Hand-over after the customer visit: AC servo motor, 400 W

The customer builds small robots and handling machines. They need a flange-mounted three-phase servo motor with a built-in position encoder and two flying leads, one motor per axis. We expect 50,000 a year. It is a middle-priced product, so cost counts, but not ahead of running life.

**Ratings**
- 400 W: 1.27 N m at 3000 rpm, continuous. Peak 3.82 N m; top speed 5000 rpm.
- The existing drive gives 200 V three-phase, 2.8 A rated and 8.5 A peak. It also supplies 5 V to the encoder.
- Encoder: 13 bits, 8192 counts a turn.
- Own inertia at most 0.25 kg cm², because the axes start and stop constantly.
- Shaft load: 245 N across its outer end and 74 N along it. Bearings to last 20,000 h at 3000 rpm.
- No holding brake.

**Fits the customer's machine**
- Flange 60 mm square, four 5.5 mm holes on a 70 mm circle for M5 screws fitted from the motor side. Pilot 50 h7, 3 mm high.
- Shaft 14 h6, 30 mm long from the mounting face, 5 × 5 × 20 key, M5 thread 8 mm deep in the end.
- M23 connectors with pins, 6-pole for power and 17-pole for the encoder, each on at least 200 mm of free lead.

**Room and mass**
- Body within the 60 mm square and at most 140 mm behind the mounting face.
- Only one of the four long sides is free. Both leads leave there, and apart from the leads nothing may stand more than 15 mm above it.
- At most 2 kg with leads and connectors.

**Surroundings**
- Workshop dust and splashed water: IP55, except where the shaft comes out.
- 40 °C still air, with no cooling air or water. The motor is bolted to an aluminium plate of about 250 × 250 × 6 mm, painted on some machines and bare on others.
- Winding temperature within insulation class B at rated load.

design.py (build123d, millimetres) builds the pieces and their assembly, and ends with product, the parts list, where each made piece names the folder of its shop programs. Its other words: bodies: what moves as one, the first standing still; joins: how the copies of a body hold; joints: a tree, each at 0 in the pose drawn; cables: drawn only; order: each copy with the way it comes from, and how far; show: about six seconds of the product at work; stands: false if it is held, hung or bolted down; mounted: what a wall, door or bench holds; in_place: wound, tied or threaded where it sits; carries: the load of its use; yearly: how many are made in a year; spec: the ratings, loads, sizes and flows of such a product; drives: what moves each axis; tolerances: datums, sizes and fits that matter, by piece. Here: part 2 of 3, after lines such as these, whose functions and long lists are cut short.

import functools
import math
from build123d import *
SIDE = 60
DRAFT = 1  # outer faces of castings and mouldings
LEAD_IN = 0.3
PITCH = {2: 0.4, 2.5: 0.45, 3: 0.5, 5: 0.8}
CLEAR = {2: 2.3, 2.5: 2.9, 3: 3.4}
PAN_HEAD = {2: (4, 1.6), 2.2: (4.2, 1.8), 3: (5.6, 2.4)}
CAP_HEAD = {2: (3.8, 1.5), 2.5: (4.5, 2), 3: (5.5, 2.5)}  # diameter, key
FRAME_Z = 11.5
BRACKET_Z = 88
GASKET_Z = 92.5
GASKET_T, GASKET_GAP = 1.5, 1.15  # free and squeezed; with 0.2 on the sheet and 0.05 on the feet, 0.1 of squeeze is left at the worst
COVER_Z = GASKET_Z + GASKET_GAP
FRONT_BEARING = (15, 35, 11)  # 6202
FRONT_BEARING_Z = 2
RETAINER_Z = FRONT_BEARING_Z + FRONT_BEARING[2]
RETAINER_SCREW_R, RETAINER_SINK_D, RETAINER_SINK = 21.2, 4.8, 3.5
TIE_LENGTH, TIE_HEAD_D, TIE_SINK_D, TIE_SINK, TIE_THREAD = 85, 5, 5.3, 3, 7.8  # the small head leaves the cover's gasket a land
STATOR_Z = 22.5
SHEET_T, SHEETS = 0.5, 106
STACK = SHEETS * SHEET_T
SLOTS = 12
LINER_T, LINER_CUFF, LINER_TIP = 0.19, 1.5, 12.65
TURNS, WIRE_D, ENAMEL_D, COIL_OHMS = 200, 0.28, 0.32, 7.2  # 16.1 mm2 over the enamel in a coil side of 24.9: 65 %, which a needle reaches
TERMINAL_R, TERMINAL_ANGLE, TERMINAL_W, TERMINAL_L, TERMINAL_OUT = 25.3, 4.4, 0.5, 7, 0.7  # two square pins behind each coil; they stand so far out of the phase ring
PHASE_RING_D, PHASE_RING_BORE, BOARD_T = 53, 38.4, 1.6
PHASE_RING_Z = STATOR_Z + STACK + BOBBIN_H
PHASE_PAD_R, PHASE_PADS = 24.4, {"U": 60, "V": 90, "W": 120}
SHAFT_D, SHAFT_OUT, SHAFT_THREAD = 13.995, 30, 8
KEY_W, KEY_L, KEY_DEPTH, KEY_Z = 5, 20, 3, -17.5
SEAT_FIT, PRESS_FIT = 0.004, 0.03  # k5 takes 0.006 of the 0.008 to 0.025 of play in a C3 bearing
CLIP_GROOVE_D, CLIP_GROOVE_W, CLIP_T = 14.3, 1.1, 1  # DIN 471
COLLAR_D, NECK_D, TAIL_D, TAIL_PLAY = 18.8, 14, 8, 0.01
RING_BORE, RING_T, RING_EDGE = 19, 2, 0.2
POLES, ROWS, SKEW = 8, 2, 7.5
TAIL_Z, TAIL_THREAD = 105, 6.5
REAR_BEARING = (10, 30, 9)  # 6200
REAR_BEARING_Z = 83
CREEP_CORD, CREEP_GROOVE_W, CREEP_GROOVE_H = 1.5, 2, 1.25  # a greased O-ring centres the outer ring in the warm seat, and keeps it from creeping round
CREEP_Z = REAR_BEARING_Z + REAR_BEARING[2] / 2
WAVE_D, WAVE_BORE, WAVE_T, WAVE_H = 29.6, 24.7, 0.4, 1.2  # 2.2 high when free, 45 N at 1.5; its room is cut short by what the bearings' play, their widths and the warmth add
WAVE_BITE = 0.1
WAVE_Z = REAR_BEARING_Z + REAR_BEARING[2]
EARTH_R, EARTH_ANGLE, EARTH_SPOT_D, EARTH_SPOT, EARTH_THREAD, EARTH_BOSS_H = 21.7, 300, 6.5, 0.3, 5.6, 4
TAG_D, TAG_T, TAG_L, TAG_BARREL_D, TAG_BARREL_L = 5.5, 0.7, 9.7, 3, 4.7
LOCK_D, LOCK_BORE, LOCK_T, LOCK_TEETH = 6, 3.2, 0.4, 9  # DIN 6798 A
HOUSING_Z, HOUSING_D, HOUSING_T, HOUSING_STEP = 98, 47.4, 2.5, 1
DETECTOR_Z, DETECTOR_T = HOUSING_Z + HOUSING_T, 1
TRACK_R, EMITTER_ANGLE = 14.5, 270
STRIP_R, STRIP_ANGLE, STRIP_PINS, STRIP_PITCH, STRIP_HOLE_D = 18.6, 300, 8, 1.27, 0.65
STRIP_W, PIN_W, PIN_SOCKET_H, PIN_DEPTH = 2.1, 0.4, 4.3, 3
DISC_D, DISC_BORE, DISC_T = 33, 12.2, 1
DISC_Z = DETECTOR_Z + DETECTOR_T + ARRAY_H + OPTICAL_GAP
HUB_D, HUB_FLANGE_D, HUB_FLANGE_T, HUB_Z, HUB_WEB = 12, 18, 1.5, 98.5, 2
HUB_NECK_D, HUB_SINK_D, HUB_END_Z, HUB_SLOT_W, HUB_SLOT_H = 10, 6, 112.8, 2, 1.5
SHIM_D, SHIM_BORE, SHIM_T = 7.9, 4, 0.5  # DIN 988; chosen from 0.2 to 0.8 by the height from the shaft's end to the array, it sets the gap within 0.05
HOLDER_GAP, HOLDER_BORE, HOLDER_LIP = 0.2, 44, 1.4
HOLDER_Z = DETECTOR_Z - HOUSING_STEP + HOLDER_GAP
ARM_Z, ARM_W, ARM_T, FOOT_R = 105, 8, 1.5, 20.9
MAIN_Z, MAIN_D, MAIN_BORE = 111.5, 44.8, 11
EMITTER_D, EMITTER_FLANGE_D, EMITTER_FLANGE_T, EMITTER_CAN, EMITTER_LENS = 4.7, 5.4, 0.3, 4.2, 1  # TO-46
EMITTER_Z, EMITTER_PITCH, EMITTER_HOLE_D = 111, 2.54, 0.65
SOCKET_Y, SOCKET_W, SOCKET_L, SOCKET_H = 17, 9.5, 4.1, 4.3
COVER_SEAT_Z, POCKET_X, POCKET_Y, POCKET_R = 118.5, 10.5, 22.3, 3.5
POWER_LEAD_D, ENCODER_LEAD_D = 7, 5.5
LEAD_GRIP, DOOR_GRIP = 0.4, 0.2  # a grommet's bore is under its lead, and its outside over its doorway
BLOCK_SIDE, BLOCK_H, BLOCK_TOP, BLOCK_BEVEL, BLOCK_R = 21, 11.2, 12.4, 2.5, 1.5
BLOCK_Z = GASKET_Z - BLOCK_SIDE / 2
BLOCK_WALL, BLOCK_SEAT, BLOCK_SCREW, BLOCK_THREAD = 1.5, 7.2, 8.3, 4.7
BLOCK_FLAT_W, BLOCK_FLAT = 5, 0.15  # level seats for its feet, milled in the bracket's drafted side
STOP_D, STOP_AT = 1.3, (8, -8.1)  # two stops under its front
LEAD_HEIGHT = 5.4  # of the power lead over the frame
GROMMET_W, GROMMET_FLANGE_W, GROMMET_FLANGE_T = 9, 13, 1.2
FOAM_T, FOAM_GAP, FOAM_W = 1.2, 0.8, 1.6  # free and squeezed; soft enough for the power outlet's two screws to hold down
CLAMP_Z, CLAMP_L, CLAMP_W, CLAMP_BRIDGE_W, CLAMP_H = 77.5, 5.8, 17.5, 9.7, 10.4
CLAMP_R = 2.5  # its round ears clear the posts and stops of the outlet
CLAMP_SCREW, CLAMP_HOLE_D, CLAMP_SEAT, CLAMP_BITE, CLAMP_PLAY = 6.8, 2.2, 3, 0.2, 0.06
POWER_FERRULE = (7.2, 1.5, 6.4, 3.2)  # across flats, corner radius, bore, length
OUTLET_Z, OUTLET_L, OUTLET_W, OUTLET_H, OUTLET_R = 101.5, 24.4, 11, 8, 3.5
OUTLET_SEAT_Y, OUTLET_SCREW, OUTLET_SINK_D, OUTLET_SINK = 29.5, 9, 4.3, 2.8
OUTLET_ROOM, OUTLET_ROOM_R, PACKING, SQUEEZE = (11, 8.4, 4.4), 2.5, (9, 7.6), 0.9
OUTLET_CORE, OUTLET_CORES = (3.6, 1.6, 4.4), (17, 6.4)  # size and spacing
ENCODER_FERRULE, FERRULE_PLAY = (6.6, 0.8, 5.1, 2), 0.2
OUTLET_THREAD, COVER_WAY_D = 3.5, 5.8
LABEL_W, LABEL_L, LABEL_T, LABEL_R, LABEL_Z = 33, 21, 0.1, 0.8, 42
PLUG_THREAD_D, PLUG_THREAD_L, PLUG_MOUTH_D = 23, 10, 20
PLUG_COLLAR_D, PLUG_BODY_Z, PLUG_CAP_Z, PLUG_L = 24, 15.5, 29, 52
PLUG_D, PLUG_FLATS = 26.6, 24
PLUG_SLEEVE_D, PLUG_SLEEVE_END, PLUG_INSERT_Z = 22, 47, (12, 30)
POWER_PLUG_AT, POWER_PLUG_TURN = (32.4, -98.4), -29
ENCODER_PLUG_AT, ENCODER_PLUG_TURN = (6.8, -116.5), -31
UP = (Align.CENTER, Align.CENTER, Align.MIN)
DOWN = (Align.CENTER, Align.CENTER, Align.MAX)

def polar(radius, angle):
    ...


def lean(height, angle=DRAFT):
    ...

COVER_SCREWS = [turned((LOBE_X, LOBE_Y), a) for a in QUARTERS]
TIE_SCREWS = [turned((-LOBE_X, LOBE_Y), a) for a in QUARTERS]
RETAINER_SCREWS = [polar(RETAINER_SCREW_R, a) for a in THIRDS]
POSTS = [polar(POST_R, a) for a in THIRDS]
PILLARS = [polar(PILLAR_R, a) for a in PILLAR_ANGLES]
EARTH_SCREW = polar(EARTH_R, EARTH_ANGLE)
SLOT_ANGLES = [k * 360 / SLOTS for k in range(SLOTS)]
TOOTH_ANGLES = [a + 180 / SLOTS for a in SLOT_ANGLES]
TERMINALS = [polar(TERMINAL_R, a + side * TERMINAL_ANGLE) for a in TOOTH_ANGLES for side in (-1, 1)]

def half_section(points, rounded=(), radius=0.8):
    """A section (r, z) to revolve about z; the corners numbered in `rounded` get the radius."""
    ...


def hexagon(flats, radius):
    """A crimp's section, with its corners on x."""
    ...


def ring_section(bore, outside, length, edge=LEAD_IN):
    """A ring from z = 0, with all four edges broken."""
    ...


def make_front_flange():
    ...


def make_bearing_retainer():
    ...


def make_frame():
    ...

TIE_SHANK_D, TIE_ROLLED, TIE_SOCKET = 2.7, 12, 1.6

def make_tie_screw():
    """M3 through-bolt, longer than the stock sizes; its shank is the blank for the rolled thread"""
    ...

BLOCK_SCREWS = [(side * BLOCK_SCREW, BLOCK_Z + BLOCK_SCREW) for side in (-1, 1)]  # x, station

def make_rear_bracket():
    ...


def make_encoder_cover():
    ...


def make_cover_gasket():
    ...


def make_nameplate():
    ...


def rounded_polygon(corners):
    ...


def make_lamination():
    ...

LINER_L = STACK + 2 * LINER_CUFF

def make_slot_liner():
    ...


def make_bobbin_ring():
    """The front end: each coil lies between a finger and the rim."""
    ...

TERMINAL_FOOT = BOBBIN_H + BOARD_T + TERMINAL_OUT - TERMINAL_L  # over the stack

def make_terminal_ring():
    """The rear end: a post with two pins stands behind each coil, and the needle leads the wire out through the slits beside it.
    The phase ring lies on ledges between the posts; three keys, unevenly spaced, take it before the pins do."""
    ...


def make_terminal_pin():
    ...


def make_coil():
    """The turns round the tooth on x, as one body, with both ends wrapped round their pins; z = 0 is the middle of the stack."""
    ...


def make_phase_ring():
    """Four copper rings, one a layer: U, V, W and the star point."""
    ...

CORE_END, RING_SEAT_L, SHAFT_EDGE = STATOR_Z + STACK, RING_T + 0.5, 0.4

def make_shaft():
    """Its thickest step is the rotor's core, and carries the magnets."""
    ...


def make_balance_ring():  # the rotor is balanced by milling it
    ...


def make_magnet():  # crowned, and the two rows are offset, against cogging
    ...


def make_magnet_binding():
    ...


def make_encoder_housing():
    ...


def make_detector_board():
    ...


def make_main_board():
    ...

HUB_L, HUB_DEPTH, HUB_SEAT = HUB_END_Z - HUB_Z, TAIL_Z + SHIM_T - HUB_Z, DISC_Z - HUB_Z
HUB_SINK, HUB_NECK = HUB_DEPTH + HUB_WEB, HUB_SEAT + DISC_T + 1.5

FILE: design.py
HUB_FRONT_CONTOUR = [(HUB_D / 2 - LEAD_IN, 0), (HUB_D / 2, LEAD_IN), (HUB_D / 2, HUB_SEAT - HUB_FLANGE_T), (HUB_FLANGE_D / 2, HUB_SEAT - HUB_FLANGE_T)]
HUB_REAR_CONTOUR = [(HUB_NECK_D / 2 - LEAD_IN, HUB_L), (HUB_NECK_D / 2, HUB_L - LEAD_IN), (HUB_NECK_D / 2, HUB_NECK), (HUB_D / 2 - LEAD_IN, HUB_NECK), (HUB_D / 2, HUB_NECK - LEAD_IN),
                    (HUB_D / 2, HUB_SEAT), (HUB_FLANGE_D / 2, HUB_SEAT)]
HUB_BORE = [(TAIL_D / 2 + LEAD_IN, 0), (TAIL_D / 2, LEAD_IN), (TAIL_D / 2, HUB_DEPTH), (CLEAR[3] / 2, HUB_DEPTH)]


def make_disc_hub():
    """Its slotted neck ends in the main board's bore: with the encoder running, a tube key turns it into phase and holds it,
    and its screw is tightened through the tube. That holds 0.65 N m by friction, against 0.09 at full acceleration."""
    with BuildPart() as hub:
        revolve(half_section([*HUB_FRONT_CONTOUR, *HUB_REAR_CONTOUR[::-1], (CLEAR[3] / 2, HUB_L), *HUB_BORE[::-1]]), Axis.Z)
        with Locations((0, 0, HUB_L)):
            Cylinder(HUB_SINK_D / 2, HUB_L - HUB_SINK, align=DOWN, mode=Mode.SUBTRACT)
            Box(HUB_D, HUB_SLOT_W, HUB_SLOT_H, align=DOWN, mode=Mode.SUBTRACT)
    return hub.part


def make_hub_shim():
    with BuildPart() as shim:
        Cylinder(SHIM_D / 2, SHIM_T, align=UP)
        Hole(SHIM_BORE / 2)
    return shim.part


def make_code_disc():
    """Its pattern faces the detector. With the hub on a mandrel, the track is centred within 0.005 under a microscope, in the play of the bore,
    before the glue is cured; with the hub's play on the shaft, it runs true to one count."""
    with BuildPart() as disc:
        Cylinder(DISC_D / 2, DISC_T, align=UP)
        Hole(DISC_BORE / 2)
    return disc.part


LEDGE, ARM_FLOOR = MAIN_Z - HOLDER_Z, ARM_Z - HOLDER_Z
HOLDER_TOP_BORE = HOLDER_BORE - 2 * lean(LEDGE)


def make_emitter_holder():
    """Dust ring and the emitter's arm in one; it is glued to the main board, and closes a labyrinth on the housing's step. The arm lies on x."""
    top, lip, sleeve = LEDGE + HOLDER_LIP, MAIN_D / 2 + 0.15, EMITTER_Z - EMITTER_FLANGE_T - ARM_Z
    with BuildPart() as holder:
        with BuildSketch(Plane.XY.offset(ARM_FLOOR)):
            with Locations((TRACK_R, 0)):
                Circle(ARM_W / 2)
                Rectangle(HOLDER_BORE / 2 - TRACK_R + 0.3, ARM_W, align=(Align.MIN, Align.CENTER))
        extrude(amount=ARM_T)
        with Locations((TRACK_R, 0, ARM_FLOOR + ARM_T)):
            Cone(ARM_W / 2 - 0.1, ARM_W / 2 - 0.2, sleeve - ARM_T, align=UP)
        with BuildSketch(Plane.XY.offset(ARM_FLOOR)):  # the foot, which keys it to the housing
            with Locations((FOOT_R - 0.1, 0)):
                Rectangle(HOLDER_BORE / 2 - FOOT_R + 0.4, ARM_W, align=(Align.MIN, Align.CENTER))
        extrude(amount=-ARM_FLOOR, taper=DRAFT)
        revolve(half_section([(HOLDER_BORE / 2, 0), (HOUSING_D / 2, 0), (HOUSING_D / 2 - lean(top), top), (lip + 0.05, top), (lip, LEDGE), (HOLDER_TOP_BORE / 2, LEDGE)]), Axis.Z)
        with Locations((TRACK_R, 0, ARM_FLOOR)):
            Cone(EMITTER_D / 2 + 0.03, EMITTER_D / 2 + 0.09, sleeve, align=UP, mode=Mode.SUBTRACT)
    return holder.part


def make_emitter():
    """A point source in a metal can, whose lens makes the beam parallel."""
    lens = EMITTER_D / 2 - 0.35
    radius = (lens**2 + EMITTER_LENS**2) / (2 * EMITTER_LENS)
    with BuildPart() as lamp:
        Cylinder(EMITTER_FLANGE_D / 2, EMITTER_FLANGE_T, align=UP)
        Cylinder(EMITTER_D / 2, EMITTER_CAN, align=UP)
        with BuildSketch(Plane.XZ):
            with BuildLine():
                Polyline((0, EMITTER_CAN + EMITTER_LENS), (0, EMITTER_CAN), (lens, EMITTER_CAN))
                RadiusArc((lens, EMITTER_CAN), (0, EMITTER_CAN + EMITTER_LENS), -radius)
            make_face()
        revolve(axis=Axis.Z)
        with GridLocations(EMITTER_PITCH, 0, 2, 1):
            Cylinder(0.45 / 2, 3, align=DOWN)
    return lamp.part


def make_pin_strip():
    """Stands on the detector board, whose face is z = 0."""
    span = MAIN_Z - PIN_SOCKET_H - DETECTOR_Z - DETECTOR_T
    with BuildPart() as strip:
        with Locations((0, 0, 0), (0, 0, span - 1.5)):
            Box(STRIP_W, STRIP_PINS * STRIP_PITCH, 1, align=UP)
        with Locations((0, 0, -DETECTOR_T - 0.6)):
            with GridLocations(0, STRIP_PITCH, 1, STRIP_PINS):
                Box(PIN_W, PIN_W, DETECTOR_T + 0.6 + span + PIN_DEPTH, align=UP)
    return strip.part


def make_pin_socket():
    """Hangs under the main board, whose underside is z = 0."""
    with BuildPart() as socket:
        Box(STRIP_W, STRIP_PINS * STRIP_PITCH, PIN_SOCKET_H, align=DOWN)
        with GridLocations(0, STRIP_PITCH, 1, STRIP_PINS):
            Box(PIN_W, PIN_W, BOARD_T + 0.8, align=UP)
            with Locations((0, 0, -PIN_SOCKET_H)):
                Box(PIN_W, PIN_W, PIN_DEPTH + 0.6, align=UP, mode=Mode.SUBTRACT)
    return socket.part


def make_lead_socket():
    with BuildPart() as socket:
        Box(SOCKET_W, SOCKET_L, SOCKET_H, align=UP)
        with Locations((0, 0.8, 0.6)):
            Box(SOCKET_W - 2, SOCKET_L, SOCKET_H - 1.6, align=UP, mode=Mode.SUBTRACT)
            Box(3, SOCKET_L, SOCKET_H - 1.1, align=UP, mode=Mode.SUBTRACT)  # keyway
    return socket.part


def make_lead_plug():
    with BuildPart() as plug:
        with Locations((0, 0.8, 0.6)):
            Box(SOCKET_W - 2 + PRESS_FIT, SOCKET_L, SOCKET_H - 1.6, align=UP)
            Box(3, SOCKET_L, SOCKET_H - 1.1, align=UP)
    return plug.part


# ================================================================ Outlets
LEAD_AXIS = LEAD_HEIGHT - FOAM_GAP  # over the power outlet's rim
FOOT_D, CRADLE_H = 3.9, 2
GROMMET_Y = -BLOCK_SIDE / 2 + BLOCK_WALL + 0.3  # where the grommet's flange bears


def bevelled(inset):
    """The power outlet's section across the lead, less `inset`; it is drawn wide, and trimmed by the drafted sides."""
    slope = BLOCK_BEVEL / ((BLOCK_SIDE - BLOCK_TOP) / 2)
    top, half = BLOCK_H - inset, BLOCK_TOP / 2 - inset * 0.27
    low = top - slope * (BLOCK_SIDE / 2 + 1 - half)
    with BuildSketch(Plane.XZ) as section:
        Polygon((-BLOCK_SIDE / 2 - 1, -2), (BLOCK_SIDE / 2 + 1, -2), (BLOCK_SIDE / 2 + 1, low), (half, top), (-half, top), (-BLOCK_SIDE / 2 - 1, low), align=None)
    return section.sketch


def rear_bevel(inset):
    """The wedge that slopes the power outlet's roof down at the rear."""
    y, z = BLOCK_SIDE / 2 - BLOCK_BEVEL - 0.3 - inset * math.sqrt(2), BLOCK_H
    with BuildSketch(Plane.YZ) as wedge:
        Polygon((y - 1, z + 1), (y + 7, z - 7), (y + 7, z + 1), align=None)
    return wedge.sketch


def arch(width, y, axis=LEAD_AXIS, splay=3):
    """A doorway round the power lead, a little wider at its foot."""
    r = width / 2
    with BuildSketch(Plane.XZ.offset(-y)) as door:
        with BuildLine():
            Polyline((-r, axis), (-r - lean(axis, splay), 0), (r + lean(axis, splay), 0), (r, axis))
            ThreePointArc((r, axis), (0, axis + r), (-r, axis))
        make_face()
    return door.sketch


def block_corners(reach, radius, z):
    """Two squares that reach outward from the power outlet's screws, and `reach` inward."""
    with BuildSketch(Plane.XY.offset(z)) as corners:
        with Locations(*[(side * (BLOCK_SCREW - reach + 5), BLOCK_SCREW - reach + 5) for side in (-1, 1)]):
            RectangleRounded(10, 10, radius)
    return corners.sketch


@functools.cache
def power_outlet_room():
    with BuildPart() as room:
        with BuildSketch():
            RectangleRounded(BLOCK_SIDE - 2 * BLOCK_WALL, BLOCK_SIDE - 2 * BLOCK_WALL, 0.8)
        extrude(amount=BLOCK_H, taper=1.5 * DRAFT)
        extrude(bevelled(BLOCK_WALL), BLOCK_SIDE, both=True, mode=Mode.INTERSECT)
        extrude(rear_bevel(BLOCK_WALL), BLOCK_SIDE, both=True, mode=Mode.SUBTRACT)
        extrude(block_corners(3.6, 3.4, 0), BLOCK_H, taper=-DRAFT, mode=Mode.SUBTRACT)  # the gasket passes under these bosses
        with BuildSketch():  # posts in the front corners carry the stops
            with Locations(*[(side * (STOP_AT[0] + 1), STOP_AT[1] - 1) for side in (-1, 1)]):
                RectangleRounded(2 + STOP_D + 0.1, 2 + STOP_D + 0.1, 0.5)
        extrude(amount=BLOCK_H, taper=-DRAFT / 2, mode=Mode.SUBTRACT)
        extrude(arch(GROMMET_W, -BLOCK_SIDE / 2 - 1), 1 + BLOCK_WALL + 0.5, dir=(0, 1, 0))
    return room.part


def make_power_outlet():
    screws = [(side * BLOCK_SCREW, BLOCK_SCREW) for side in (-1, 1)]
    with BuildPart() as outlet:
        with BuildSketch():
            RectangleRounded(BLOCK_SIDE, BLOCK_SIDE, BLOCK_R)
        extrude(amount=BLOCK_H + 1, taper=1.5 * DRAFT)
        extrude(bevelled(0), BLOCK_SIDE, both=True, mode=Mode.INTERSECT)
        extrude(rear_bevel(0), BLOCK_SIDE, both=True, mode=Mode.SUBTRACT)
        extrude(block_corners(2.2, 2.2, BLOCK_SEAT), BLOCK_H, taper=-1.5 * DRAFT, mode=Mode.SUBTRACT)
        add(power_outlet_room(), mode=Mode.SUBTRACT)
        with Locations(*screws):  # feet and stops keep it level, and limit the gasket's squeeze
            Cylinder(FOOT_D / 2, FOAM_GAP + BLOCK_FLAT, align=DOWN)
        with Locations(*[(side * STOP_AT[0], STOP_AT[1]) for side in (-1, 1)]):
            Cylinder(STOP_D / 2, FOAM_GAP, align=DOWN)
        with Locations(*[(x, y, -FOAM_GAP - BLOCK_FLAT) for x, y in screws]):
            Cone(CLEAR[2] / 2 + 0.08, CLEAR[2] / 2, BLOCK_SEAT + FOAM_GAP + BLOCK_FLAT, align=UP, mode=Mode.SUBTRACT)
    return outlet.part


def make_power_grommet():
    with BuildPart() as grommet:
        extrude(arch(GROMMET_W + DOOR_GRIP, -BLOCK_SIDE / 2 + 0.2), BLOCK_WALL + 0.1, dir=(0, 1, 0))
        with BuildSketch(Plane.XZ.offset(-GROMMET_Y)):
            Rectangle(GROMMET_FLANGE_W, BLOCK_H - BLOCK_WALL, align=(Align.CENTER, Align.MIN))
            chamfer(vertices().group_by(Axis.Y)[-1], 1)
        extrude(amount=-GROMMET_FLANGE_T)
        with Locations((0, GROMMET_Y + GROMMET_FLANGE_T, -FOAM_GAP)):  # cradle: it stands on the frame between the clamp's legs, and presses the ferrule up into its pocket
            Box(POWER_LEAD_D - 2 * CLAMP_BITE, CLAMP_L, CRADLE_H, align=(Align.CENTER, Align.MIN, Align.MIN))
        with BuildSketch(Plane.XZ):
            with Locations((0, LEAD_AXIS)):
                Circle((POWER_LEAD_D - LEAD_GRIP) / 2)
        extrude(amount=BLOCK_SIDE, mode=Mode.SUBTRACT)
    return grommet.part


@functools.cache
def clamp_room():
    """A doorway whose two lips bite the jacket, and between them a pocket for the hexagon ferrule."""
    flats, radius, _, length = POWER_FERRULE
    half, eaves = (flats + CLAMP_PLAY) / 2, LEAD_HEIGHT + lean(flats / 2, 30)
    side = [(half + lean(LEAD_HEIGHT, 3), 0, 0), (half, LEAD_HEIGHT, 0), (half, eaves, radius)]
    gable = [*side, (0, eaves + lean(half, 30), radius), *[(-x, z, r) for x, z, r in side[::-1]]]
    with BuildPart() as room:
        extrude(Plane.XZ * rounded_polygon(gable), CLAMP_L, both=True)
        with BuildSketch():
            Rectangle(CLAMP_W, length + CLAMP_PLAY + 2 * lean(CLAMP_H, 2))
        extrude(amount=CLAMP_H, taper=2 * DRAFT, mode=Mode.INTERSECT)
        extrude(arch(POWER_LEAD_D - 2 * CLAMP_BITE, 0, LEAD_HEIGHT - CLAMP_BITE), CLAMP_L, both=True)
    return room.part


@functools.cache
def clamp_envelope():
    with BuildPart() as envelope:
        with BuildSketch():
            RectangleRounded(CLAMP_W, CLAMP_L, CLAMP_R)
        extrude(amount=CLAMP_H, taper=DRAFT)
        with BuildSketch(Plane.XY.offset(CLAMP_SEAT)):  # ears beside the bridge
            with GridLocations(CLAMP_BRIDGE_W + CLAMP_W, 0, 2, 1):
                Rectangle(CLAMP_W, 2 * CLAMP_L)
        extrude(amount=CLAMP_H, taper=-DRAFT, mode=Mode.SUBTRACT)
    return envelope.part


def make_lead_clamp():
    """Strain relief, die-cast: its ears are screwed flat on the frame, and it holds the lead's ferrule by form against pull, push and twist"""
    with BuildPart() as clamp:
        add(clamp_envelope())
        add(clamp_room(), mode=Mode.SUBTRACT)
        with GridLocations(2 * CLAMP_SCREW, 0, 2, 1):
            Hole(CLAMP_HOLE_D / 2)
    return clamp.part


def power_gasket_outline():
    """Corners (x, y, radius); it is cut back round the outlet's feet."""
    half, cut = BLOCK_SIDE / 2, BLOCK_SCREW - FOOT_D / 2 - 0.2
    side = [(half, -half, BLOCK_R), (half, cut, 0.5), (cut, cut, 2), (cut, half, 0.5)]
    return side + [(-x, y, r) for x, y, r in side[::-1]]


def power_gasket_window():
    """Corners (x, y, radius), round the clamp, the stops and the cores"""
    half, rear = BLOCK_SIDE / 2 - FOAM_W, BLOCK_SCREW - FOOT_D / 2 - 0.2 - FOAM_W
    side = [(half, -half, 0.6), (half, rear, 1), (rear, rear, 1.5), (rear, half - 2, 0.6)]
    return side + [(-x, y, r) for x, y, r in side[::-1]]


def make_power_gasket():
    with BuildPart() as gasket:
        with BuildSketch():
            add(rounded_polygon(power_gasket_outline()))
            add(rounded_polygon(power_gasket_window()), mode=Mode.SUBTRACT)
        extrude(amount=FOAM_T)
    return gasket.part


def make_encoder_outlet():
    with BuildPart() as outlet:
        with BuildSketch():
            RectangleRounded(OUTLET_L, OUTLET_W, OUTLET_R)
        extrude(amount=OUTLET_H, taper=DRAFT)
        fillet(outlet.faces().sort_by(Axis.Z)[-1].edges(), 0.5)
        with BuildSketch():
            RectangleRounded(*OUTLET_ROOM[:2], OUTLET_ROOM_R)
        extrude(amount=OUTLET_ROOM[2], taper=DRAFT, mode=Mode.SUBTRACT)
        fillet(outlet.edges().filter_by_position(Axis.Z, OUTLET_ROOM[2] - 0.01, OUTLET_ROOM[2] + 0.01), 0.4)
        Hole(COVER_WAY_D / 2)
        with BuildSketch():  # cored out beside the screws' bosses
            with GridLocations(*OUTLET_CORES, 2, 2):
                SlotOverall(*OUTLET_CORE[:2])
        extrude(amount=OUTLET_CORE[2], taper=DRAFT, mode=Mode.SUBTRACT)
        flats, radius, _, length = ENCODER_FERRULE  # its hexagon seat
        extrude(Plane.XY.offset(OUTLET_ROOM[2]) * hexagon(flats + FERRULE_PLAY, radius), length, mode=Mode.SUBTRACT)
        with GridLocations(2 * OUTLET_SCREW, 0, 2, 1):
            Cone(CLEAR[2] / 2, CLEAR[2] / 2 + 0.07, OUTLET_H - OUTLET_SINK, align=UP, mode=Mode.SUBTRACT)
            with Locations((0, 0, OUTLET_H)):
                Cone(OUTLET_SINK_D / 2 - 0.04, OUTLET_SINK_D / 2, OUTLET_SINK, align=DOWN, mode=Mode.SUBTRACT)
    return outlet.part


def make_encoder_grommet():
    """Taller than its room: the outlet squeezes it onto the cover and round the lead"""
    with BuildPart() as grommet:
        with BuildSketch():
            RectangleRounded(*PACKING, OUTLET_ROOM_R)
        extrude(amount=OUTLET_ROOM[2] + SQUEEZE, taper=DRAFT)
        Hole((ENCODER_LEAD_D - LEAD_GRIP) / 2)
    return grommet.part


# ================================================================ Bought parts
def make_pan_screw(d, length, point=0.3):
    head, high = PAN_HEAD[d]
    with BuildPart() as screw:
        tip = 0.2 if point > 1 else d / 2 - point
        revolve(half_section([(0, -length), (tip, -length), (d / 2, point - length), (d / 2, 0), (head / 2, 0), (head / 2, high), (0, high)], (5,), 0.55 * high), Axis.Z)
        with BuildSketch(Plane.XY.offset(high)):  # cross recess
            Rectangle(0.55 * head, 0.14 * head)
            Rectangle(0.14 * head, 0.55 * head)
        extrude(amount=-0.6 * high, mode=Mode.SUBTRACT)
    return screw.part


def make_cap_screw(d, length):
    head, key = CAP_HEAD[d]
    with BuildPart() as screw:
        revolve(half_section([(0, -length), (d / 2 - 0.3, -length), (d / 2, 0.3 - length), (d / 2, 0), (head / 2, 0), (head / 2, d - 0.25), (head / 2 - 0.25, d), (0, d)]), Axis.Z)
        with BuildSketch(Plane.XY.offset(d)):
            RegularPolygon(key / 2, 6, major_radius=False)
        extrude(amount=-0.55 * d, mode=Mode.SUBTRACT)
    return screw.part


def make_bearing_ring(size, outer):
    bore, outside, width = size
    part = bore + 6.4
    with BuildPart() as ring:
        revolve(half_section(ring_section(part + 0.6, outside, width) if outer else ring_section(bore, part, width)), Axis.Z)
    return ring.part


def make_wave_washer():
    wave = (WAVE_H - WAVE_T) / 2 + WAVE_BITE
    rims = [Edge.make_spline([(*polar(d / 2, a), wave + polar(wave, 3 * a)[0]) for a in range(0, 360, 10)], periodic=True) for d in (WAVE_BORE, WAVE_D)]
    with BuildPart() as washer:
        extrude(Face.make_surface_from_curves(*rims), amount=WAVE_T, dir=(0, 0, 1))
    return washer.part


def make_key():
    with BuildPart() as key:
        with BuildSketch():
            SlotOverall(KEY_L, KEY_W)
        extrude(amount=KEY_W)
        chamfer(key.faces().sort_by(Axis.Z)[0].edges() + key.faces().sort_by(Axis.Z)[-1].edges(), LEAD_IN)
    return key.part


def make_circlip():
    inner, band, lug, wide, gap, eye = CLIP_GROOVE_D / 2, 2.2, 3.6, 3.4, 3.3, 1.7
    across = (gap + wide) / 2
    with BuildPart() as clip:
        with BuildSketch() as flat:
            with Locations((0, 0.2 * band)):
                Circle(inner + 0.8 * band)
            with Locations((-across, -0.6 * inner), (across, -0.6 * inner)):
                Rectangle(wide, inner + lug, align=(Align.CENTER, Align.MAX))
            Circle(inner + lug, mode=Mode.INTERSECT)
            Circle(inner, mode=Mode.SUBTRACT)
            Rectangle(gap, inner + 2 * lug, align=(Align.CENTER, Align.MAX), mode=Mode.SUBTRACT)
            fillet(flat.vertices(), 0.15 * band)
            down = math.sqrt((inner + lug - eye) ** 2 - across**2)
            with Locations((-across, -down), (across, -down)):
                Circle(eye / 2, mode=Mode.SUBTRACT)
        extrude(amount=CLIP_T)
    return clip.part


def make_earth_tag():
    """A crimped ring terminal."""
    with BuildPart() as tag:
        with BuildSketch():
            Circle(TAG_D / 2)
            Rectangle(TAG_L - TAG_BARREL_L + 1, TAG_BARREL_D - 1, align=(Align.MIN, Align.CENTER))
            Circle(LOCK_BORE / 2, mode=Mode.SUBTRACT)
        extrude(amount=TAG_T)
        with BuildSketch(Plane.YZ.offset(TAG_L)):
            with Locations((0, TAG_BARREL_D / 2)):
                Circle(TAG_BARREL_D / 2)
                Circle(TAG_BARREL_D / 2 - TAG_T, mode=Mode.SUBTRACT)
        extrude(amount=-TAG_BARREL_L)
    return tag.part


def make_lock_washer():
    with BuildPart() as washer:
        with BuildSketch():
            Circle(LOCK_D / 2)
            Circle(LOCK_BORE / 2, mode=Mode.SUBTRACT)
            with PolarLocations(LOCK_D / 2, LOCK_TEETH):
                Rectangle(1.4, 0.5, mode=Mode.SUBTRACT)
        extrude(amount=LOCK_T)
    return washer.part


def make_creep_ring():
    with BuildPart() as ring:
        Torus((REAR_BEARING[1] + CREEP_CORD) / 2, CREEP_CORD / 2)
    return ring.part


def make_ferrule(size):
    """Strain relief: a sleeve that is crimped to a hexagon on a lead's jacket"""
    flats, radius, bore, length = size
    with BuildPart() as ferrule:
        extrude(hexagon(flats, radius), length)
        Hole(bore / 2)
    return ferrule.part


def make_connector_shell():
    """The mouth lies at z = 0 and the lead leaves toward +z."""
    crest, mouth, sleeve = PLUG_THREAD_D / 2, PLUG_MOUTH_D / 2, PLUG_SLEEVE_D / 2
    thread = [p for k in range(PLUG_THREAD_L) for p in ((crest, k + 0.4), (crest - 0.1, k + 0.9))]
    groove = [(PLUG_COLLAR_D / 2 - depth, PLUG_BODY_Z - ahead) for depth, ahead in ((0, 1.6), (0.4, 1.4), (0.4, 1), (0, 0.8))]
    collar = [(crest - 0.6, PLUG_THREAD_L + 1), (crest - 0.6, PLUG_THREAD_L + 2), (PLUG_COLLAR_D / 2, PLUG_BODY_Z - 2.4), *groove, (PLUG_COLLAR_D / 2, PLUG_BODY_Z)]
    gland = [(sleeve, PLUG_BODY_Z), (sleeve, PLUG_SLEEVE_END), (4, PLUG_SLEEVE_END), (4, PLUG_SLEEVE_END - 6), (mouth - 2, PLUG_SLEEVE_END - 10), (mouth - 2, PLUG_INSERT_Z[1]), (mouth, PLUG_INSERT_Z[1])]
    with BuildPart() as shell:
        revolve(half_section([(mouth + 0.3, 0), (crest - 0.4, 0), *thread, *collar, *gland, (mouth, 0.3)]), Axis.Z)
        with Locations((0, -mouth, 1)):  # key
            Box(1.6, 1.6, PLUG_INSERT_Z[0] - 1, align=UP)
    return shell.part


def make_connector_body(lead):
    seam = [(PLUG_D / 2 - 0.25, PLUG_CAP_Z - 0.4), (PLUG_D / 2 - 1, PLUG_CAP_Z - 0.4), (PLUG_D / 2 - 1, PLUG_CAP_Z + 0.1), (PLUG_D / 2, PLUG_CAP_Z + 0.3)]
    section = [(PLUG_SLEEVE_D / 2, PLUG_BODY_Z), (PLUG_D / 2 - 0.7, PLUG_BODY_Z), (PLUG_D / 2 - 0.25, PLUG_BODY_Z + 0.5), *seam, (PLUG_D / 2, PLUG_L),
               (lead / 2, PLUG_L), (lead / 2, PLUG_SLEEVE_END), (PLUG_SLEEVE_D / 2, PLUG_SLEEVE_END)]
    with BuildPart() as body:
        revolve(half_section(section, (7,), 3), Axis.Z)
        with Locations((0, 0, PLUG_BODY_Z)):  # spanner flats on the body and on its cap
            with PolarLocations(PLUG_FLATS / 2 + 2, 2):
                Box(4, PLUG_D, PLUG_CAP_Z - PLUG_BODY_Z - 0.2, align=UP, mode=Mode.SUBTRACT)
        with Locations((0, 0, PLUG_CAP_Z + 4)):
            with PolarLocations(PLUG_D / 2 - 0.5 + 2, 2, 90):
                Box(4, PLUG_D, 11, align=UP, mode=Mode.SUBTRACT)
    return body.part


POWER_PINS = [polar(5.5, 90 + 60 * k) for k in range(6)]
ENCODER_PINS = [*(polar(7, 90 + 360 / 11 * k) for k in range(11)), *(polar(3.6, 54 + 72 * k) for k in range(5)), (0, 0)]


def make_connector_insert(pins, d):
    with BuildPart() as insert:
        with Locations((0, 0, PLUG_INSERT_Z[0])):
            Cylinder(PLUG_MOUTH_D / 2, PLUG_INSERT_Z[1] - PLUG_INSERT_Z[0], align=UP)
        with BuildSketch(Plane.XY.offset(PLUG_INSERT_Z[0])):  # shroud
            Circle(PLUG_MOUTH_D / 2)
            Circle(PLUG_MOUTH_D / 2 - 0.6, mode=Mode.SUBTRACT)
            with Locations((0, -PLUG_MOUTH_D / 2)):
                Rectangle(1.6, 3, mode=Mode.SUBTRACT)
        extrude(amount=1 - PLUG_INSERT_Z[0])
        with Locations(*pins):
            add(make_connector_pin(d), mode=Mode.SUBTRACT)
    return insert.part


def make_connector_pin(d):
    with BuildPart() as pin:
        revolve(half_section([(0, 4), (d / 2, 4), (d / 2, PLUG_INSERT_Z[1]), (0, PLUG_INSERT_Z[1])], (1,), 0.4 * d), Axis.Z)
        with Locations((0, 0, PLUG_INSERT_Z[0] + 4)):  # the collar by which it latches in the insert
            Cylinder(d / 2 + 0.5, 2, align=UP)
    return pin.part


# ================================================================ Places
MOTOR = Plane((0, 0, SIDE / 2), x_dir=(-1, 0, 0), z_dir=(0, 1, 0)).location


def at(z, xy=(0, 0), turn=0, flip=False):
    """A place on the motor's axis at station z; flipped, a piece's own z points to the shaft's end."""
    return MOTOR * Pos(*xy, z) * Rot(0, 0, turn) * Rot(180 * flip, 0, 0)


def on_top(z, height=0, x=0):
    """A place on the nameplate face, or `height` over it."""
    return Pos(x, z, SIDE + height)


def on_floor(mouth, turn, roll):
    return Pos(*mouth, PLUG_D / 2) * Rot(0, 0, turn) * Rot(0, -90, 0) * Rot(0, 0, roll)


POWER_PLUG = on_floor(POWER_PLUG_AT, POWER_PLUG_TURN, 90)
ENCODER_PLUG = on_floor(ENCODER_PLUG_AT, ENCODER_PLUG_TURN, 100)
OUTLET_LIFT = OUTLET_SEAT_Y - SIDE / 2
TAG_Z, TAG_TURN = BRACKET_Z + EARTH_SPOT - LOCK_T, EARTH_ANGLE - 103

if __name__ == "__main__":
    lamination, liner, terminal, coil, magnet, ring = make_lamination(), make_slot_liner(), make_terminal_pin(), make_coil(), make_magnet(), make_balance_ring()
    tie_screw, cover_screw, retainer_screw, housing_screw = make_tie_screw(), make_pan_screw(3, 30), make_cap_screw(2.5, 12), make_cap_screw(2.5, 8)
    board_screw, block_screw, outlet_screw = make_pan_screw(2.2, 6.5, 1.8), make_pan_screw(2, 12), make_pan_screw(2, 8)
    clamp_screw = make_cap_screw(2, 6)
    shell, power_pin, encoder_pin = make_connector_shell(), make_connector_pin(2), make_connector_pin(1)
    assembly = Compound(children=[
        at(0) * make_front_flange(),  # Front flange-1
        at(FRAME_Z) * make_frame(),  # Frame-1
        at(BRACKET_Z) * make_rear_bracket(),  # Rear bracket-1
        at(COVER_Z) * make_encoder_cover(),  # Encoder cover-1
        at(COVER_Z - GASKET_T) * make_cover_gasket(),  # Cover gasket-1
        on_top(LABEL_Z) * make_nameplate(),  # Nameplate-1
        *[at(GASKET_Z - TIE_SINK, xy) * tie_screw for xy in TIE_SCREWS],  # Tie screw
        *[at(COVER_SEAT_Z, xy) * cover_screw for xy in COVER_SCREWS],  # Cover screw
        at(RETAINER_Z) * make_bearing_retainer(),  # Bearing retainer-1
        *[at(RETAINER_SINK, xy, flip=True) * retainer_screw for xy in RETAINER_SCREWS],  # Retainer screw
        *[at(STATOR_Z + k * SHEET_T) * lamination for k in range(SHEETS)],  # Lamination
        *[at(STATOR_Z - LINER_CUFF, turn=a) * liner for a in SLOT_ANGLES],  # Slot liner
        at(STATOR_Z, flip=True) * make_bobbin_ring(),  # Bobbin ring-1
        at(CORE_END) * make_terminal_ring(),  # Terminal ring-1

        *[at(CORE_END + TERMINAL_FOOT, xy) * terminal for xy in TERMINALS],  # Terminal pin
        *[at(STATOR_Z + STACK / 2, turn=a) * coil for a in TOOTH_ANGLES],  # Coil
        at(PHASE_RING_Z) * make_phase_ring(),  # Phase ring-1
        at(0) * make_shaft(),  # Shaft-1
        at(KEY_Z, (0, SHAFT_D / 2 - KEY_DEPTH)) * Rot(-90, 0, 90) * make_key(),  # Key-1
        at(STATOR_Z, flip=True) * ring,  # Balance ring-1
        at(CORE_END) * ring,  # Balance ring-2
        *[at(STATOR_Z + row * STACK / ROWS, turn=k * 360 / POLES + row * SKEW) * magnet for row in range(ROWS) for k in range(POLES)],  # Magnet
        at(STATOR_Z - RING_T) * make_magnet_binding(),  # Magnet binding-1
        at(FRONT_BEARING_Z) * make_bearing_ring(FRONT_BEARING, False),  # Front bearing inner ring-1
        at(FRONT_BEARING_Z) * make_bearing_ring(FRONT_BEARING, True),  # Front bearing outer ring-1
        at(FRONT_BEARING_Z - CLIP_T) * make_circlip(),  # Circlip-1
        at(REAR_BEARING_Z) * make_bearing_ring(REAR_BEARING, False),  # Rear bearing inner ring-1
        at(REAR_BEARING_Z) * make_bearing_ring(REAR_BEARING, True),  # Rear bearing outer ring-1
        at(WAVE_Z - WAVE_BITE) * make_wave_washer(),  # Wave washer-1
        at(CREEP_Z) * make_creep_ring(),  # Creep ring-1
        at(TAG_Z + LOCK_T, EARTH_SCREW, flip=True) * make_lock_washer(),  # Lock washer-1
        at(TAG_Z, EARTH_SCREW, TAG_TURN, flip=True) * make_earth_tag(),  # Earth tag-1
        at(TAG_Z - TAG_T, EARTH_SCREW, flip=True) * make_pan_screw(3, 6),  # Earth screw-1
        at(HOUSING_Z) * make_encoder_housing(),  # Encoder housing-1
        *[at(DETECTOR_Z, xy) * housing_screw for xy in POSTS],  # Housing screw
        at(DETECTOR_Z) * make_detector_board(),  # Detector board-1
        at(DETECTOR_Z + DETECTOR_T, polar(STRIP_R, STRIP_ANGLE), STRIP_ANGLE) * make_pin_strip(),  # Pin strip-1
        at(MAIN_Z, polar(STRIP_R, STRIP_ANGLE), STRIP_ANGLE) * make_pin_socket(),  # Pin socket-1
        at(HUB_Z) * make_disc_hub(),  # Disc hub-1
        at(DISC_Z) * make_code_disc(),  # Code disc-1
        at(TAIL_Z) * make_hub_shim(),  # Hub shim-1
        at(HUB_Z + HUB_SINK) * make_cap_screw(3, 8),  # Hub screw-1
        at(HOLDER_Z, turn=EMITTER_ANGLE) * make_emitter_holder(),  # Emitter holder-1
        at(EMITTER_Z, polar(TRACK_R, EMITTER_ANGLE), EMITTER_ANGLE + 90, flip=True) * make_emitter(),  # Emitter-1
        at(MAIN_Z) * make_main_board(),  # Main board-1
        *[at(MAIN_Z + BOARD_T, xy) * board_screw for xy in PILLARS],  # Board screw
        at(MAIN_Z + BOARD_T, (0, SOCKET_Y), 180) * make_lead_socket(),  # Lead socket-1
        at(MAIN_Z + BOARD_T, (0, SOCKET_Y), 180) * make_lead_plug(),  # Lead plug-1
        on_top(BLOCK_Z, (FOAM_GAP - FOAM_T) / 2) * make_power_gasket(),  # Power gasket-1
        on_top(BLOCK_Z, FOAM_GAP) * make_power_grommet(),  # Power grommet-1
        at(CLAMP_Z - POWER_FERRULE[3] / 2, (0, SIDE / 2 + LEAD_HEIGHT), 90) * make_ferrule(POWER_FERRULE),  # Power ferrule-1
        on_top(CLAMP_Z) * make_lead_clamp(),  # Lead clamp-1
        *[on_top(CLAMP_Z, CLAMP_SEAT, side * CLAMP_SCREW) * clamp_screw for side in (-1, 1)],  # Clamp screw
        on_top(BLOCK_Z, FOAM_GAP) * make_power_outlet(),  # Power outlet-1
        *[on_top(z, FOAM_GAP + BLOCK_SEAT, x) * block_screw for x, z in BLOCK_SCREWS],  # Power outlet screw
        on_top(OUTLET_Z, OUTLET_LIFT - SQUEEZE / 2) * make_encoder_grommet(),  # Encoder grommet-1
        on_top(OUTLET_Z, OUTLET_LIFT + OUTLET_ROOM[2]) * make_ferrule(ENCODER_FERRULE),  # Ferrule-1
        on_top(OUTLET_Z, OUTLET_LIFT) * make_encoder_outlet(),  # Encoder outlet-1
        *[on_top(OUTLET_Z, OUTLET_LIFT + OUTLET_H - OUTLET_SINK, side * OUTLET_SCREW) * outlet_screw for side in (-1, 1)],  # Encoder outlet screw
        POWER_PLUG * shell,  # Power connector shell-1
        POWER_PLUG * make_connector_body(POWER_LEAD_D),  # Power connector body-1
        POWER_PLUG * make_connector_insert(POWER_PINS, 2),  # Power connector insert-1
        *[POWER_PLUG * Pos(*xy) * power_pin for xy in POWER_PINS],  # Power connector pin
        ENCODER_PLUG * shell,  # Encoder connector shell-1
        ENCODER_PLUG * make_connector_body(ENCODER_LEAD_D),  # Encoder connector body-1
        ENCODER_PLUG * make_connector_insert(ENCODER_PINS, 1),  # Encoder connector insert-1
        *[ENCODER_PLUG * Pos(*xy) * encoder_pin for xy in ENCODER_PINS],  # Encoder connector pin
    ])


# ================================================================ Product
def copies(name, count):
    return [f"{name}-{k + 1}" for k in range(count)]


def made(folder, material, finish, **more):
    return {"folder": folder, "material": material, "finish": finish, **more}


def bought(name, material, finish, grams, **more):
    return {"bought": name, "material": material, "finish": finish, "grams": grams, **more}


def spot(place, x=0, y=0, z=0):
    return tuple(round(v, 3) for v in (place * Pos(x, y, z)).position)


def way(x, y, z):
    """A direction in the motor's frame."""
    return (-x, z, y)


def wire(d, finish, *stops):
    """A core inside the motor, through (point, direction) in the motor's frame."""
    return {"d": d, "finish": finish, "through": [["stator", spot(MOTOR, *point), way(*heading)] for point, heading in stops]}


def lead(d, start, heading, points, plug):
    """A flying lead from its outlet, through points in the air, to the contacts of its connector."""
    inward = tuple(Vector(spot(plug)) - Vector(spot(plug, z=1)))
    line = [start[-1], *points, spot(plug, z=PLUG_L)]
    air = [(b, tuple(((Vector(b) - Vector(a)).normalized() + (Vector(c) - Vector(b)).normalized()).normalized())) for a, b, c in zip(line, line[1:], line[2:])]
    stops = [*((p, heading) for p in start), *air, (line[-1], inward), (spot(plug, z=PLUG_INSERT_Z[1]), inward)]
    return {"d": d, "finish": "black rubber", "through": [["stator", p, h] for p, h in stops]}


JACKET_Z, JACKET_Y = CLAMP_Z + CLAMP_L / 2 + 1.8, SIDE / 2 + LEAD_HEIGHT  # where the power lead's jacket ends, 3 behind its ferrule
BEND_Z, PAD_Z = 86.7, PHASE_RING_Z + BOARD_T
TAG_END = (*(a + b for a, b in zip(EARTH_SCREW, polar(TAG_L, TAG_TURN))), TAG_Z - TAG_BARREL_D / 2)
EARTH_LOOP_R, EARTH_LOOP = 20.8, range(125, 270, 30)
PLUG_END, PLUG_HEIGHT = SOCKET_Y - SOCKET_L / 2 - 0.8, MAIN_Z + BOARD_T + 2
LOOP_R, LOOP_Y = 3, 9.5  # the encoder's cores lie in a loop: the cover lifts 45 before the plug must be drawn
POWER_CONNECTOR = "M23 cable connector with pins, 6 poles, 630 V 20 A, Interconnectron SRUC06J"
ENCODER_CONNECTOR = "M23 cable connector with pins, 17 poles, 125 V 7 A, Interconnectron SRUC17G"
LAMINATIONS, LINERS, COILS, MAGNETS = copies("Lamination", SHEETS), copies("Slot liner", SLOTS), copies("Coil", SLOTS), copies("Magnet", POLES * ROWS)
PINS = copies("Terminal pin", len(TERMINALS))
FRONT_BEARING_NAME = "deep groove ball bearing 6202-2RS C3, 15 x 35 x 11, two contact seals, polyurea grease"
REAR_BEARING_NAME = "deep groove ball bearing 6200-2RZ C3, 10 x 30 x 9, two non-contact seals, polyurea grease"
FRONT_RINGS, REAR_RINGS = ["Front bearing inner ring-1", "Front bearing outer ring-1"], ["Rear bearing inner ring-1", "Rear bearing outer ring-1"]
BEHIND, BEFORE, ABOVE, BELOW = [0, 1, 0], [0, -1, 0], [0, 0, 1], [0, 0, -1]


def put(names, side, travel):
    return {"put": [names] if isinstance(names, str) else names, "from": side, "travel": travel}


def fit(drawn, z, nominal, under, over):
    """The limits of a round seat at the height z, given from its nominal size."""
    return {"at": [drawn / 2, 0, z], "size": [round(nominal + limit - drawn, 3) for limit in (under, over)]}


def connector_parts(name, pins):
    return [f"{name} connector {part}-1" for part in ("shell", "body", "insert")] + copies(f"{name} connector pin", len(pins))


product = {
    "name": "AC servo motor, 400 W, 60 mm flange",
    "yearly": 50000,
    "pieces": {
        "Front flange": made("front_flange", "aluminium A380", "aluminium", inside="black paint"),  # only face and pilot are bright; its sides and recess are painted black
        "Frame": made("frame", "aluminium 6063-T6", "black paint"),
        "Rear bracket": made("rear_bracket", "aluminium A380", "black paint"),
        "Encoder cover": made("encoder_cover", "aluminium A380", "black paint"),
        "Cover gasket": made("cover_gasket", "rubber NBR", "black rubber"),
        "Nameplate": made("nameplate", "PET", "#e4e6ee plastic"),
        "Bearing retainer": made("bearing_retainer", "steel DC01", "zinc steel"),
        "Lamination": made("lamination", "electrical steel M400-50A", "steel"),
        "Slot liner": made("slot_liner", "PET", "#efe8d0 plastic"),
        "Bobbin ring": made("bobbin_ring", "PBT-GF30 V0", "#e8e2d0 plastic"),
        "Terminal ring": made("terminal_ring", "PBT-GF30 V0", "#e8e2d0 plastic"),
        "Phase ring": made("phase_ring", "FR4", "green plastic"),
        "Shaft": made("shaft", "steel C45", "bright steel"),
        "Balance ring": made("balance_ring", "brass C360", "brass"),
        "Encoder housing": made("encoder_housing", "PPS-GF40", "#4a4036 plastic"),
        "Detector board": made("detector_board", "FR4", "green plastic"),
        "Main board": made("main_board", "FR4", "green plastic"),
        "Disc hub": made("disc_hub", "aluminium 6061-T6", "aluminium"),
        "Emitter holder": made("emitter_holder", "PBT-GF30", "black plastic"),
        "Power outlet": made("power_outlet", "PBT-GF30 V0", "black plastic"),
        "Power grommet": made("power_grommet", "rubber NBR", "black rubber"),
        "Power gasket": made("power_gasket", "foam", "black foam"),  # closed-cell EPDM
        "Lead clamp": made("lead_clamp", "aluminium A380", "aluminium"),
        "Encoder outlet": made("encoder_outlet", "PBT-GF30 V0", "black plastic"),
        "Encoder grommet": made("encoder_grommet", "rubber NBR", "black rubber"),
        "Coil": bought(f"enamelled copper winding wire {WIRE_D} mm, grade 2, class 180, {TURNS} turns, 200 V motor coil, {COIL_OHMS} ohm", "copper", "copper", 14.6),
        "Terminal pin": bought(f"square terminal pin for coil formers, {TERMINAL_W} x {TERMINAL_W} x {TERMINAL_L}, tinned", "phosphor bronze", "tinned", 0.015),
        "Magnet": bought(f"sintered NdFeB arc magnet N48SH, crowned, {STACK / ROWS} mm long", "neodymium", "nickel", 3.9),
        "Magnet binding": bought("glass-fibre banding tape with epoxy resin", "glass fibre", "#c9b27a plastic", 1.2),
        "Front bearing inner ring": bought(FRONT_BEARING_NAME, "bearing steel 100Cr6", "steel", 14),
        "Front bearing outer ring": bought(FRONT_BEARING_NAME, "bearing steel 100Cr6", "steel", 31),
        "Rear bearing inner ring": bought(REAR_BEARING_NAME, "bearing steel 100Cr6", "steel", 9),
        "Rear bearing outer ring": bought(REAR_BEARING_NAME, "bearing steel 100Cr6", "steel", 23),
        "Creep ring": {"bought": f"ORING {REAR_BEARING[1]}x{CREEP_CORD}", "material": "rubber NBR"},
        "Wave washer": bought("wave spring washer for bearing 6200, 29.6 x 24.7 x 0.4, 45 N", "spring steel", "bright steel", 0.66, flexible=True),
        "Key": bought("parallel key DIN6885 A 5 x 5 x 20, steel C45", "steel C45", "bright steel", 3.7),
        "Circlip": bought("shaft circlip DIN 471 15 x 1, groove 14.3 x 1.1", "spring steel", "blackened spring steel", 0.72),
        "Earth tag": bought("crimp ring terminal M3, bare, for 0.5 to 1.5 mm2", "copper, tinned", "tinned", 0.4),
        "Lock washer": bought("serrated lock washer M3, DIN 6798 A, 3.2 x 6 x 0.4", "zinc steel", "zinc steel", 0.06),
        "Ferrule": bought("cable crimp ferrule for a 5.5 mm jacket, hexagon crimp", "brass", "nickel", 0.3),
        "Power ferrule": bought("cable crimp ferrule for a 7 mm jacket, hexagon crimp", "brass", "nickel", 0.35),
        "Hub shim": bought(f"shim washer DIN 988, 4 x 8 x {SHIM_T}", "steel", "bright steel", 0.14),
        "Code disc": bought("glass encoder disc 33 mm, 2048 lines with index and 8-pole commutation tracks", "glass", "clear", 1.9),
        "Emitter": bought("encoder LED iC-TL46, blue point source with collimating lens, TO-46, 10 mA, to 125 C", "steel", "nickel", 0.3),
        "Pin strip": bought("board stacking pin header 1 x 8, 1.27 mm, 5.2 mm high", "brass", "gold", 0.2),
        "Pin socket": bought("pin header, female 1x8, 1.27 mm pitch, 4.3 mm high", "PA6", "black plastic", 0.2),
        "Lead socket": bought("JST SM05B-GHS-TB board socket, 5 poles, 1.25 mm, keyed", "PA6", "#efe8d0 plastic", 0.2),
        "Lead plug": bought("JST GHR-05V-S crimp plug, 5 poles, 1.25 mm, keyed", "PA6", "white plastic", 0.1),
        "Tie screw": made("tie_screw", "bolt steel 23MnB4", "zinc steel", threads=[{"male": True, "d": 3, "pitch": PITCH[3], "from": [0, 0, TIE_ROLLED - TIE_LENGTH], "to": [0, 0, -TIE_LENGTH]}]),
        "Cover screw": {"bought": "ISO7045 M3x30", "finish": "blackened steel"},
        "Retainer screw": {"bought": "ISO4762 M2.5x12", "finish": "blackened steel"},
        "Housing screw": {"bought": "ISO4762 M2.5x8"},
        "Hub screw": {"bought": "ISO4762 M3x8"},
        "Earth screw": {"bought": "ISO7045 M3x6"},
        "Board screw": {"bought": "TAPPING 2.2x6.5"},
        "Power outlet screw": {"bought": "ISO7045 M2x12", "finish": "blackened steel"},
        "Encoder outlet screw": {"bought": "ISO7045 M2x8", "finish": "blackened steel"},
        "Clamp screw": {"bought": "ISO4762 M2x6"},
        "Power connector shell": bought(POWER_CONNECTOR, "brass", "nickel", 66),
        "Power connector body": bought(POWER_CONNECTOR, "PA6-GF30", "black plastic", 11),
        "Power connector insert": bought(POWER_CONNECTOR, "PBT-GF30", "black plastic", 9),
        "Power connector pin": bought(POWER_CONNECTOR, "brass", "gold", 0.7),
        "Encoder connector shell": bought(ENCODER_CONNECTOR, "brass", "nickel", 66),
        "Encoder connector body": bought(ENCODER_CONNECTOR, "PA6-GF30", "black plastic", 11),
        "Encoder connector insert": bought(ENCODER_CONNECTOR, "PBT-GF30", "black plastic", 9),
        "Encoder connector pin": bought(ENCODER_CONNECTOR, "brass", "gold", 0.17),
    },
    "bodies": {
        "stator": ["Frame-1"],
        "rotor": ["Shaft-1", "Key-1", *copies("Balance ring", 2), *MAGNETS, "Magnet binding-1", FRONT_RINGS[0], REAR_RINGS[0], "Circlip-1", "Disc hub-1", "Code disc-1", "Hub shim-1", "Hub screw-1"],
    },
    # The earth screw goes in dry. The other machine screws take thread lock, and the frame's two seams and the heads of the retainer screws take flange sealant; neither is listed
    "joins": [
        *[[a, b, "weld"] for a, b in zip(LAMINATIONS, LAMINATIONS[1:])],  # laser seams in the grooves of the rim
        *[[sheet, "Frame-1", "press"] for sheet in LAMINATIONS],  # the frame is shrunk on
        *[[liner, "Bobbin ring-1", "glue"] for liner in LINERS],  # the winding's varnish bonds liners, bobbin rings and coils
        ["Bobbin ring-1", LAMINATIONS[0], "glue"], ["Terminal ring-1", LAMINATIONS[-1], "glue"],
        *[[coil, "Terminal ring-1", "glue"] for coil in COILS],
        *[[pin, "Terminal ring-1", "press"] for pin in PINS],
        *[[pin, COILS[k // 2], "solder"] for k, pin in enumerate(PINS)],
        *[[pin, "Phase ring-1", "solder"] for pin in PINS],
        *[[piece, "Shaft-1", "press"] for piece in (*copies("Balance ring", 2), FRONT_RINGS[0], REAR_RINGS[0], "Key-1")],
        *[[magnet, "Shaft-1", "glue"] for magnet in MAGNETS],
        *[["Magnet binding-1", ring, "glue"] for ring in copies("Balance ring", 2)],
        ["Circlip-1", "Shaft-1", "snap"],
        ["Code disc-1", "Disc hub-1", "glue"],
        ["Detector board-1", "Encoder housing-1", "glue"],
        ["Pin strip-1", "Detector board-1", "solder"], ["Pin socket-1", "Main board-1", "solder"],
        ["Emitter-1", "Main board-1", "solder"], ["Lead socket-1", "Main board-1", "solder"],
        ["Emitter holder-1", "Main board-1", "glue"],
        ["Lead plug-1", "Lead socket-1", "press"],  # its contacts grip, and it has a latch too
        ["Cover gasket-1", "Encoder cover-1", "glue"],  # it is self-adhesive on one side
        ["Nameplate-1", "Frame-1", "glue"],
    ],
    "joints": [{"name": "shaft", "type": "hinge", "on": "stator", "moves": "rotor", "at": spot(MOTOR), "axis": BEFORE}],
    # A phase has 1.8 ohm and 4.5 mH; peak torque at 3000 rpm asks 150 V, and 5000 rpm induces 165 V at most.
    # At 40 C ambient the encoder then stands at 95 C; its chips and its emitter are the grades for 125 C.
    "drives": [{"joint": "shaft", "by": ["Coil-1", "Magnet-1"], "rated": 1.27, "peak": 3.82, "speed": 5000 * 6, "brake": False}],
    # Rails, both from the servo drive, which stands in its own cabinet and also holds the fuses, the overload trip and the stop circuit:
    #   U, V, W: 200 V three-phase, 2.8 A rated, 8.5 A peak; power connector 1, 2, 3 -> 0.75 mm2 cores -> phase ring -> terminal pins -> four coils a phase, in star;
    #   the four cores are insulated with ETFE for 300 V and 150 C, as they lie beside the winding; both jackets and the encoder's cores are PVC for 105 C
    #   the sequence U, V, W turns the shaft counterclockwise, seen from the load
    #   earth: power connector 6 -> green-yellow core -> crimped tag, on a serrated washer on a bare spot face of the rear bracket;
    #   its 80 mm lie in half a turn round the bracket's hub, so that the bracket comes off the shaft with the lead clamped, and it is the last core to come taut
    #   5 V, 0.1 A: encoder connector 8 and 9 -> plug on the main board -> emitter, and a 3.3 V regulator for detector, controller and transceiver
    #   position: detector -> pin strip and socket -> controller -> RS-485 pair -> encoder connector 3 and 4; the screen lies on the shell
    # There is no brake and no fan.
    "cables": [
        lead(POWER_LEAD_D, [spot(MOTOR, 0, JACKET_Y, JACKET_Z), spot(MOTOR, 0, JACKET_Y, BLOCK_Z - BLOCK_SIDE / 2)], BEFORE,
             [(-1, 59, 69), (-5, 41, 88), (-7, 30, 97), (-14, 13, 110), (-31, 1, 118), (-42, -7, 116),
              (-56, -21, 101), (-62, -29, 79), (-62, -37, 60), (-56, -45, 41), (-44, -54, 24), (-26, -65, 16)], POWER_PLUG),
        lead(ENCODER_LEAD_D, [spot(MOTOR, 0, OUTLET_SEAT_Y + 0.6, OUTLET_Z), spot(MOTOR, 0, OUTLET_SEAT_Y + OUTLET_H, OUTLET_Z)], ABOVE,
             [(-8, 88, 82), (-24, 76, 85), (-56, 65, 70), (-87, 59, 55), (-104, 48, 44),
              (-106, 32, 35), (-96, 5, 27), (-77, -25, 20), (-62, -55, 15), (-50, -74, 14)], ENCODER_PLUG),
        *[wire(1.5, colour, ((x, JACKET_Y + y, JACKET_Z), (0, 0, 1)), ((across, SIDE / 2 + 0.6, BEND_Z), (0, -1, 0)), *more, ((*polar(PHASE_PAD_R, PHASE_PADS[phase]), PAD_Z), (0, 0, -1)))
          for phase, colour, x, y, across, more in (("U", "red plastic", 2.2, 0, 2.9, [((7, 23, BEND_Z), (1, -0.6, 0))]), ("V", "white plastic", 0.75, -0.6, 1, []),
                                                    ("W", "blue plastic", -2.2, 0, -2.9, [((-7, 23.2, BEND_Z), (-1, -0.6, 0))]))],
        wire(1.5, "#7fb529 plastic", ((-0.75, JACKET_Y - 0.6, JACKET_Z), (0, 0, 1)), ((-1, SIDE / 2 + 0.6, BEND_Z), (0, -1, 0)), ((-1.3, 25, BEND_Z), (-0.2, -1, 0)),
             ((*polar(EARTH_LOOP_R, 107), BEND_Z), (*polar(1, 200), 0)), *[((*polar(EARTH_LOOP_R, a), BEND_Z), (*polar(1, a + 90), 0)) for a in EARTH_LOOP], (TAG_END, (*polar(-1, TAG_TURN), 0))),
        *[wire(0.9, colour, ((0.9 * k, OUTLET_SEAT_Y + 0.6, OUTLET_Z), (0, -1, 0)), ((1.1 * k, 25.8, OUTLET_Z + 4.5), (0, 0, 1)), ((1.25 * k, 25.6, PLUG_HEIGHT + 2), (0, 0, 1)),
               *[((1.25 * k, y, PLUG_HEIGHT + 2 * LOOP_R), (0, -1, 0)) for y in (21.6, LOOP_Y)], ((1.25 * k, LOOP_Y - LOOP_R, PLUG_HEIGHT + LOOP_R), (0, 0, -1)),
               *[((1.25 * k, y, PLUG_HEIGHT), (0, 1, 0)) for y in (LOOP_Y, PLUG_END)])
          for k, colour in zip(range(-2, 3), ("grey plastic", "white plastic", "#7fc4e8 plastic", "black plastic", "red plastic"))],
    ],
    "order": [
        {"group": "wound stator", "steps": [
            {"put": LAMINATIONS[:1]},
            *[put(sheet, BEHIND, 1) for sheet in LAMINATIONS[1:]],
            put(LINERS, BEHIND, LINER_L),
            put("Bobbin ring-1", BEFORE, 10),
            put("Terminal ring-1", BEHIND, 10),
            put(PINS, BEHIND, 5),
            {"put": COILS, "in_place": "wound"},  # the needle wraps both ends on their pins, and they are dip-soldered
            put("Phase ring-1", BEHIND, 10)]},
        {"group": "rotor and flange", "steps": [
            {"put": ["Shaft-1"]},
            put("Balance ring-1", BEFORE, 55),  # the press sleeve bottoms on the collar; the magnets are laid against this ring, and the other ring stops on them
            *[put(magnet, way(*polar(1, k % POLES * 360 / POLES + k // POLES * SKEW), 0), 10) for k, magnet in enumerate(MAGNETS)],
            put("Balance ring-2", BEHIND, 40),
            {"put": ["Magnet binding-1"], "in_place": "wound"},
            put(FRONT_RINGS, BEFORE, 50),
            put("Circlip-1", BEFORE, 40),
            put("Bearing retainer-1", BEHIND, 100),
            put("Front flange-1", BEFORE, 50),
            put(copies("Retainer screw", 3), BEFORE, 20)]},
        {"group": "bracket", "steps": [
            {"put": ["Rear bracket-1"]},
            put("Wave washer-1", BEFORE, 20),
            put("Creep ring-1", BEFORE, 10),
            put("Lock washer-1", BEFORE, 10),
            put("Earth tag-1", BEFORE, 10),  # crimped on its core; the bracket lies beside the open motor meanwhile
            put("Earth screw-1", BEFORE, 15)]},
        {"group": "detector", "steps": [
            {"put": ["Encoder housing-1"]},
            put("Detector board-1", BEHIND, 15),
            put("Pin strip-1", BEHIND, 15)]},
        {"group": "disc", "steps": [{"put": ["Disc hub-1"]}, put("Code disc-1", BEHIND, 12), put("Hub shim-1", BEFORE, 10)]},  # the disc is centred on the hub here
        {"group": "main board", "steps": [
            {"put": ["Main board-1"]},
            put("Lead socket-1", BEHIND, 10),
            put("Pin socket-1", BEFORE, 10),
            put("Emitter-1", BEFORE, 10),
            put("Emitter holder-1", BEFORE, 15)]},
        {"group": "cover", "steps": [  # the encoder lead is threaded through all these before its contacts go into the plug
            {"put": ["Encoder cover-1"]},
            put("Cover gasket-1", BEFORE, 10),
            put("Encoder grommet-1", ABOVE, 10),
            put("Ferrule-1", ABOVE, 10),
            put("Encoder outlet-1", ABOVE, 15),
            put(copies("Encoder outlet screw", 2), ABOVE, 20)]},
        {"put": ["Frame-1"]},
        put("@wound stator", BEHIND, 72),
        put("@rotor and flange", BEFORE, 95),
        put(REAR_RINGS, BEHIND, 30),  # wider than the stator's bore, so it follows the rotor
        put("@bracket", BEHIND, 30),
        put(copies("Tie screw", 4), BEHIND, 90),
        put("Power gasket-1", ABOVE, 10),
        put("Power grommet-1", ABOVE, 15),  # gasket, grommet and ferrule are on the lead before its cores are soldered to the phase ring
        put("Power ferrule-1", ABOVE, 15),
        put("Lead clamp-1", ABOVE, 15),
        put(copies("Clamp screw", 2), ABOVE, 15),
        put("Power outlet-1", ABOVE, 20),
        put(copies("Power outlet screw", 2), ABOVE, 20),
        put("@detector", BEHIND, 20),
        put(copies("Housing screw", 3), BEHIND, 25),
        put("@disc", BEHIND, 20),
        put("@main board", BEHIND, 20),
        put(copies("Board screw", 2), BEHIND, 15),
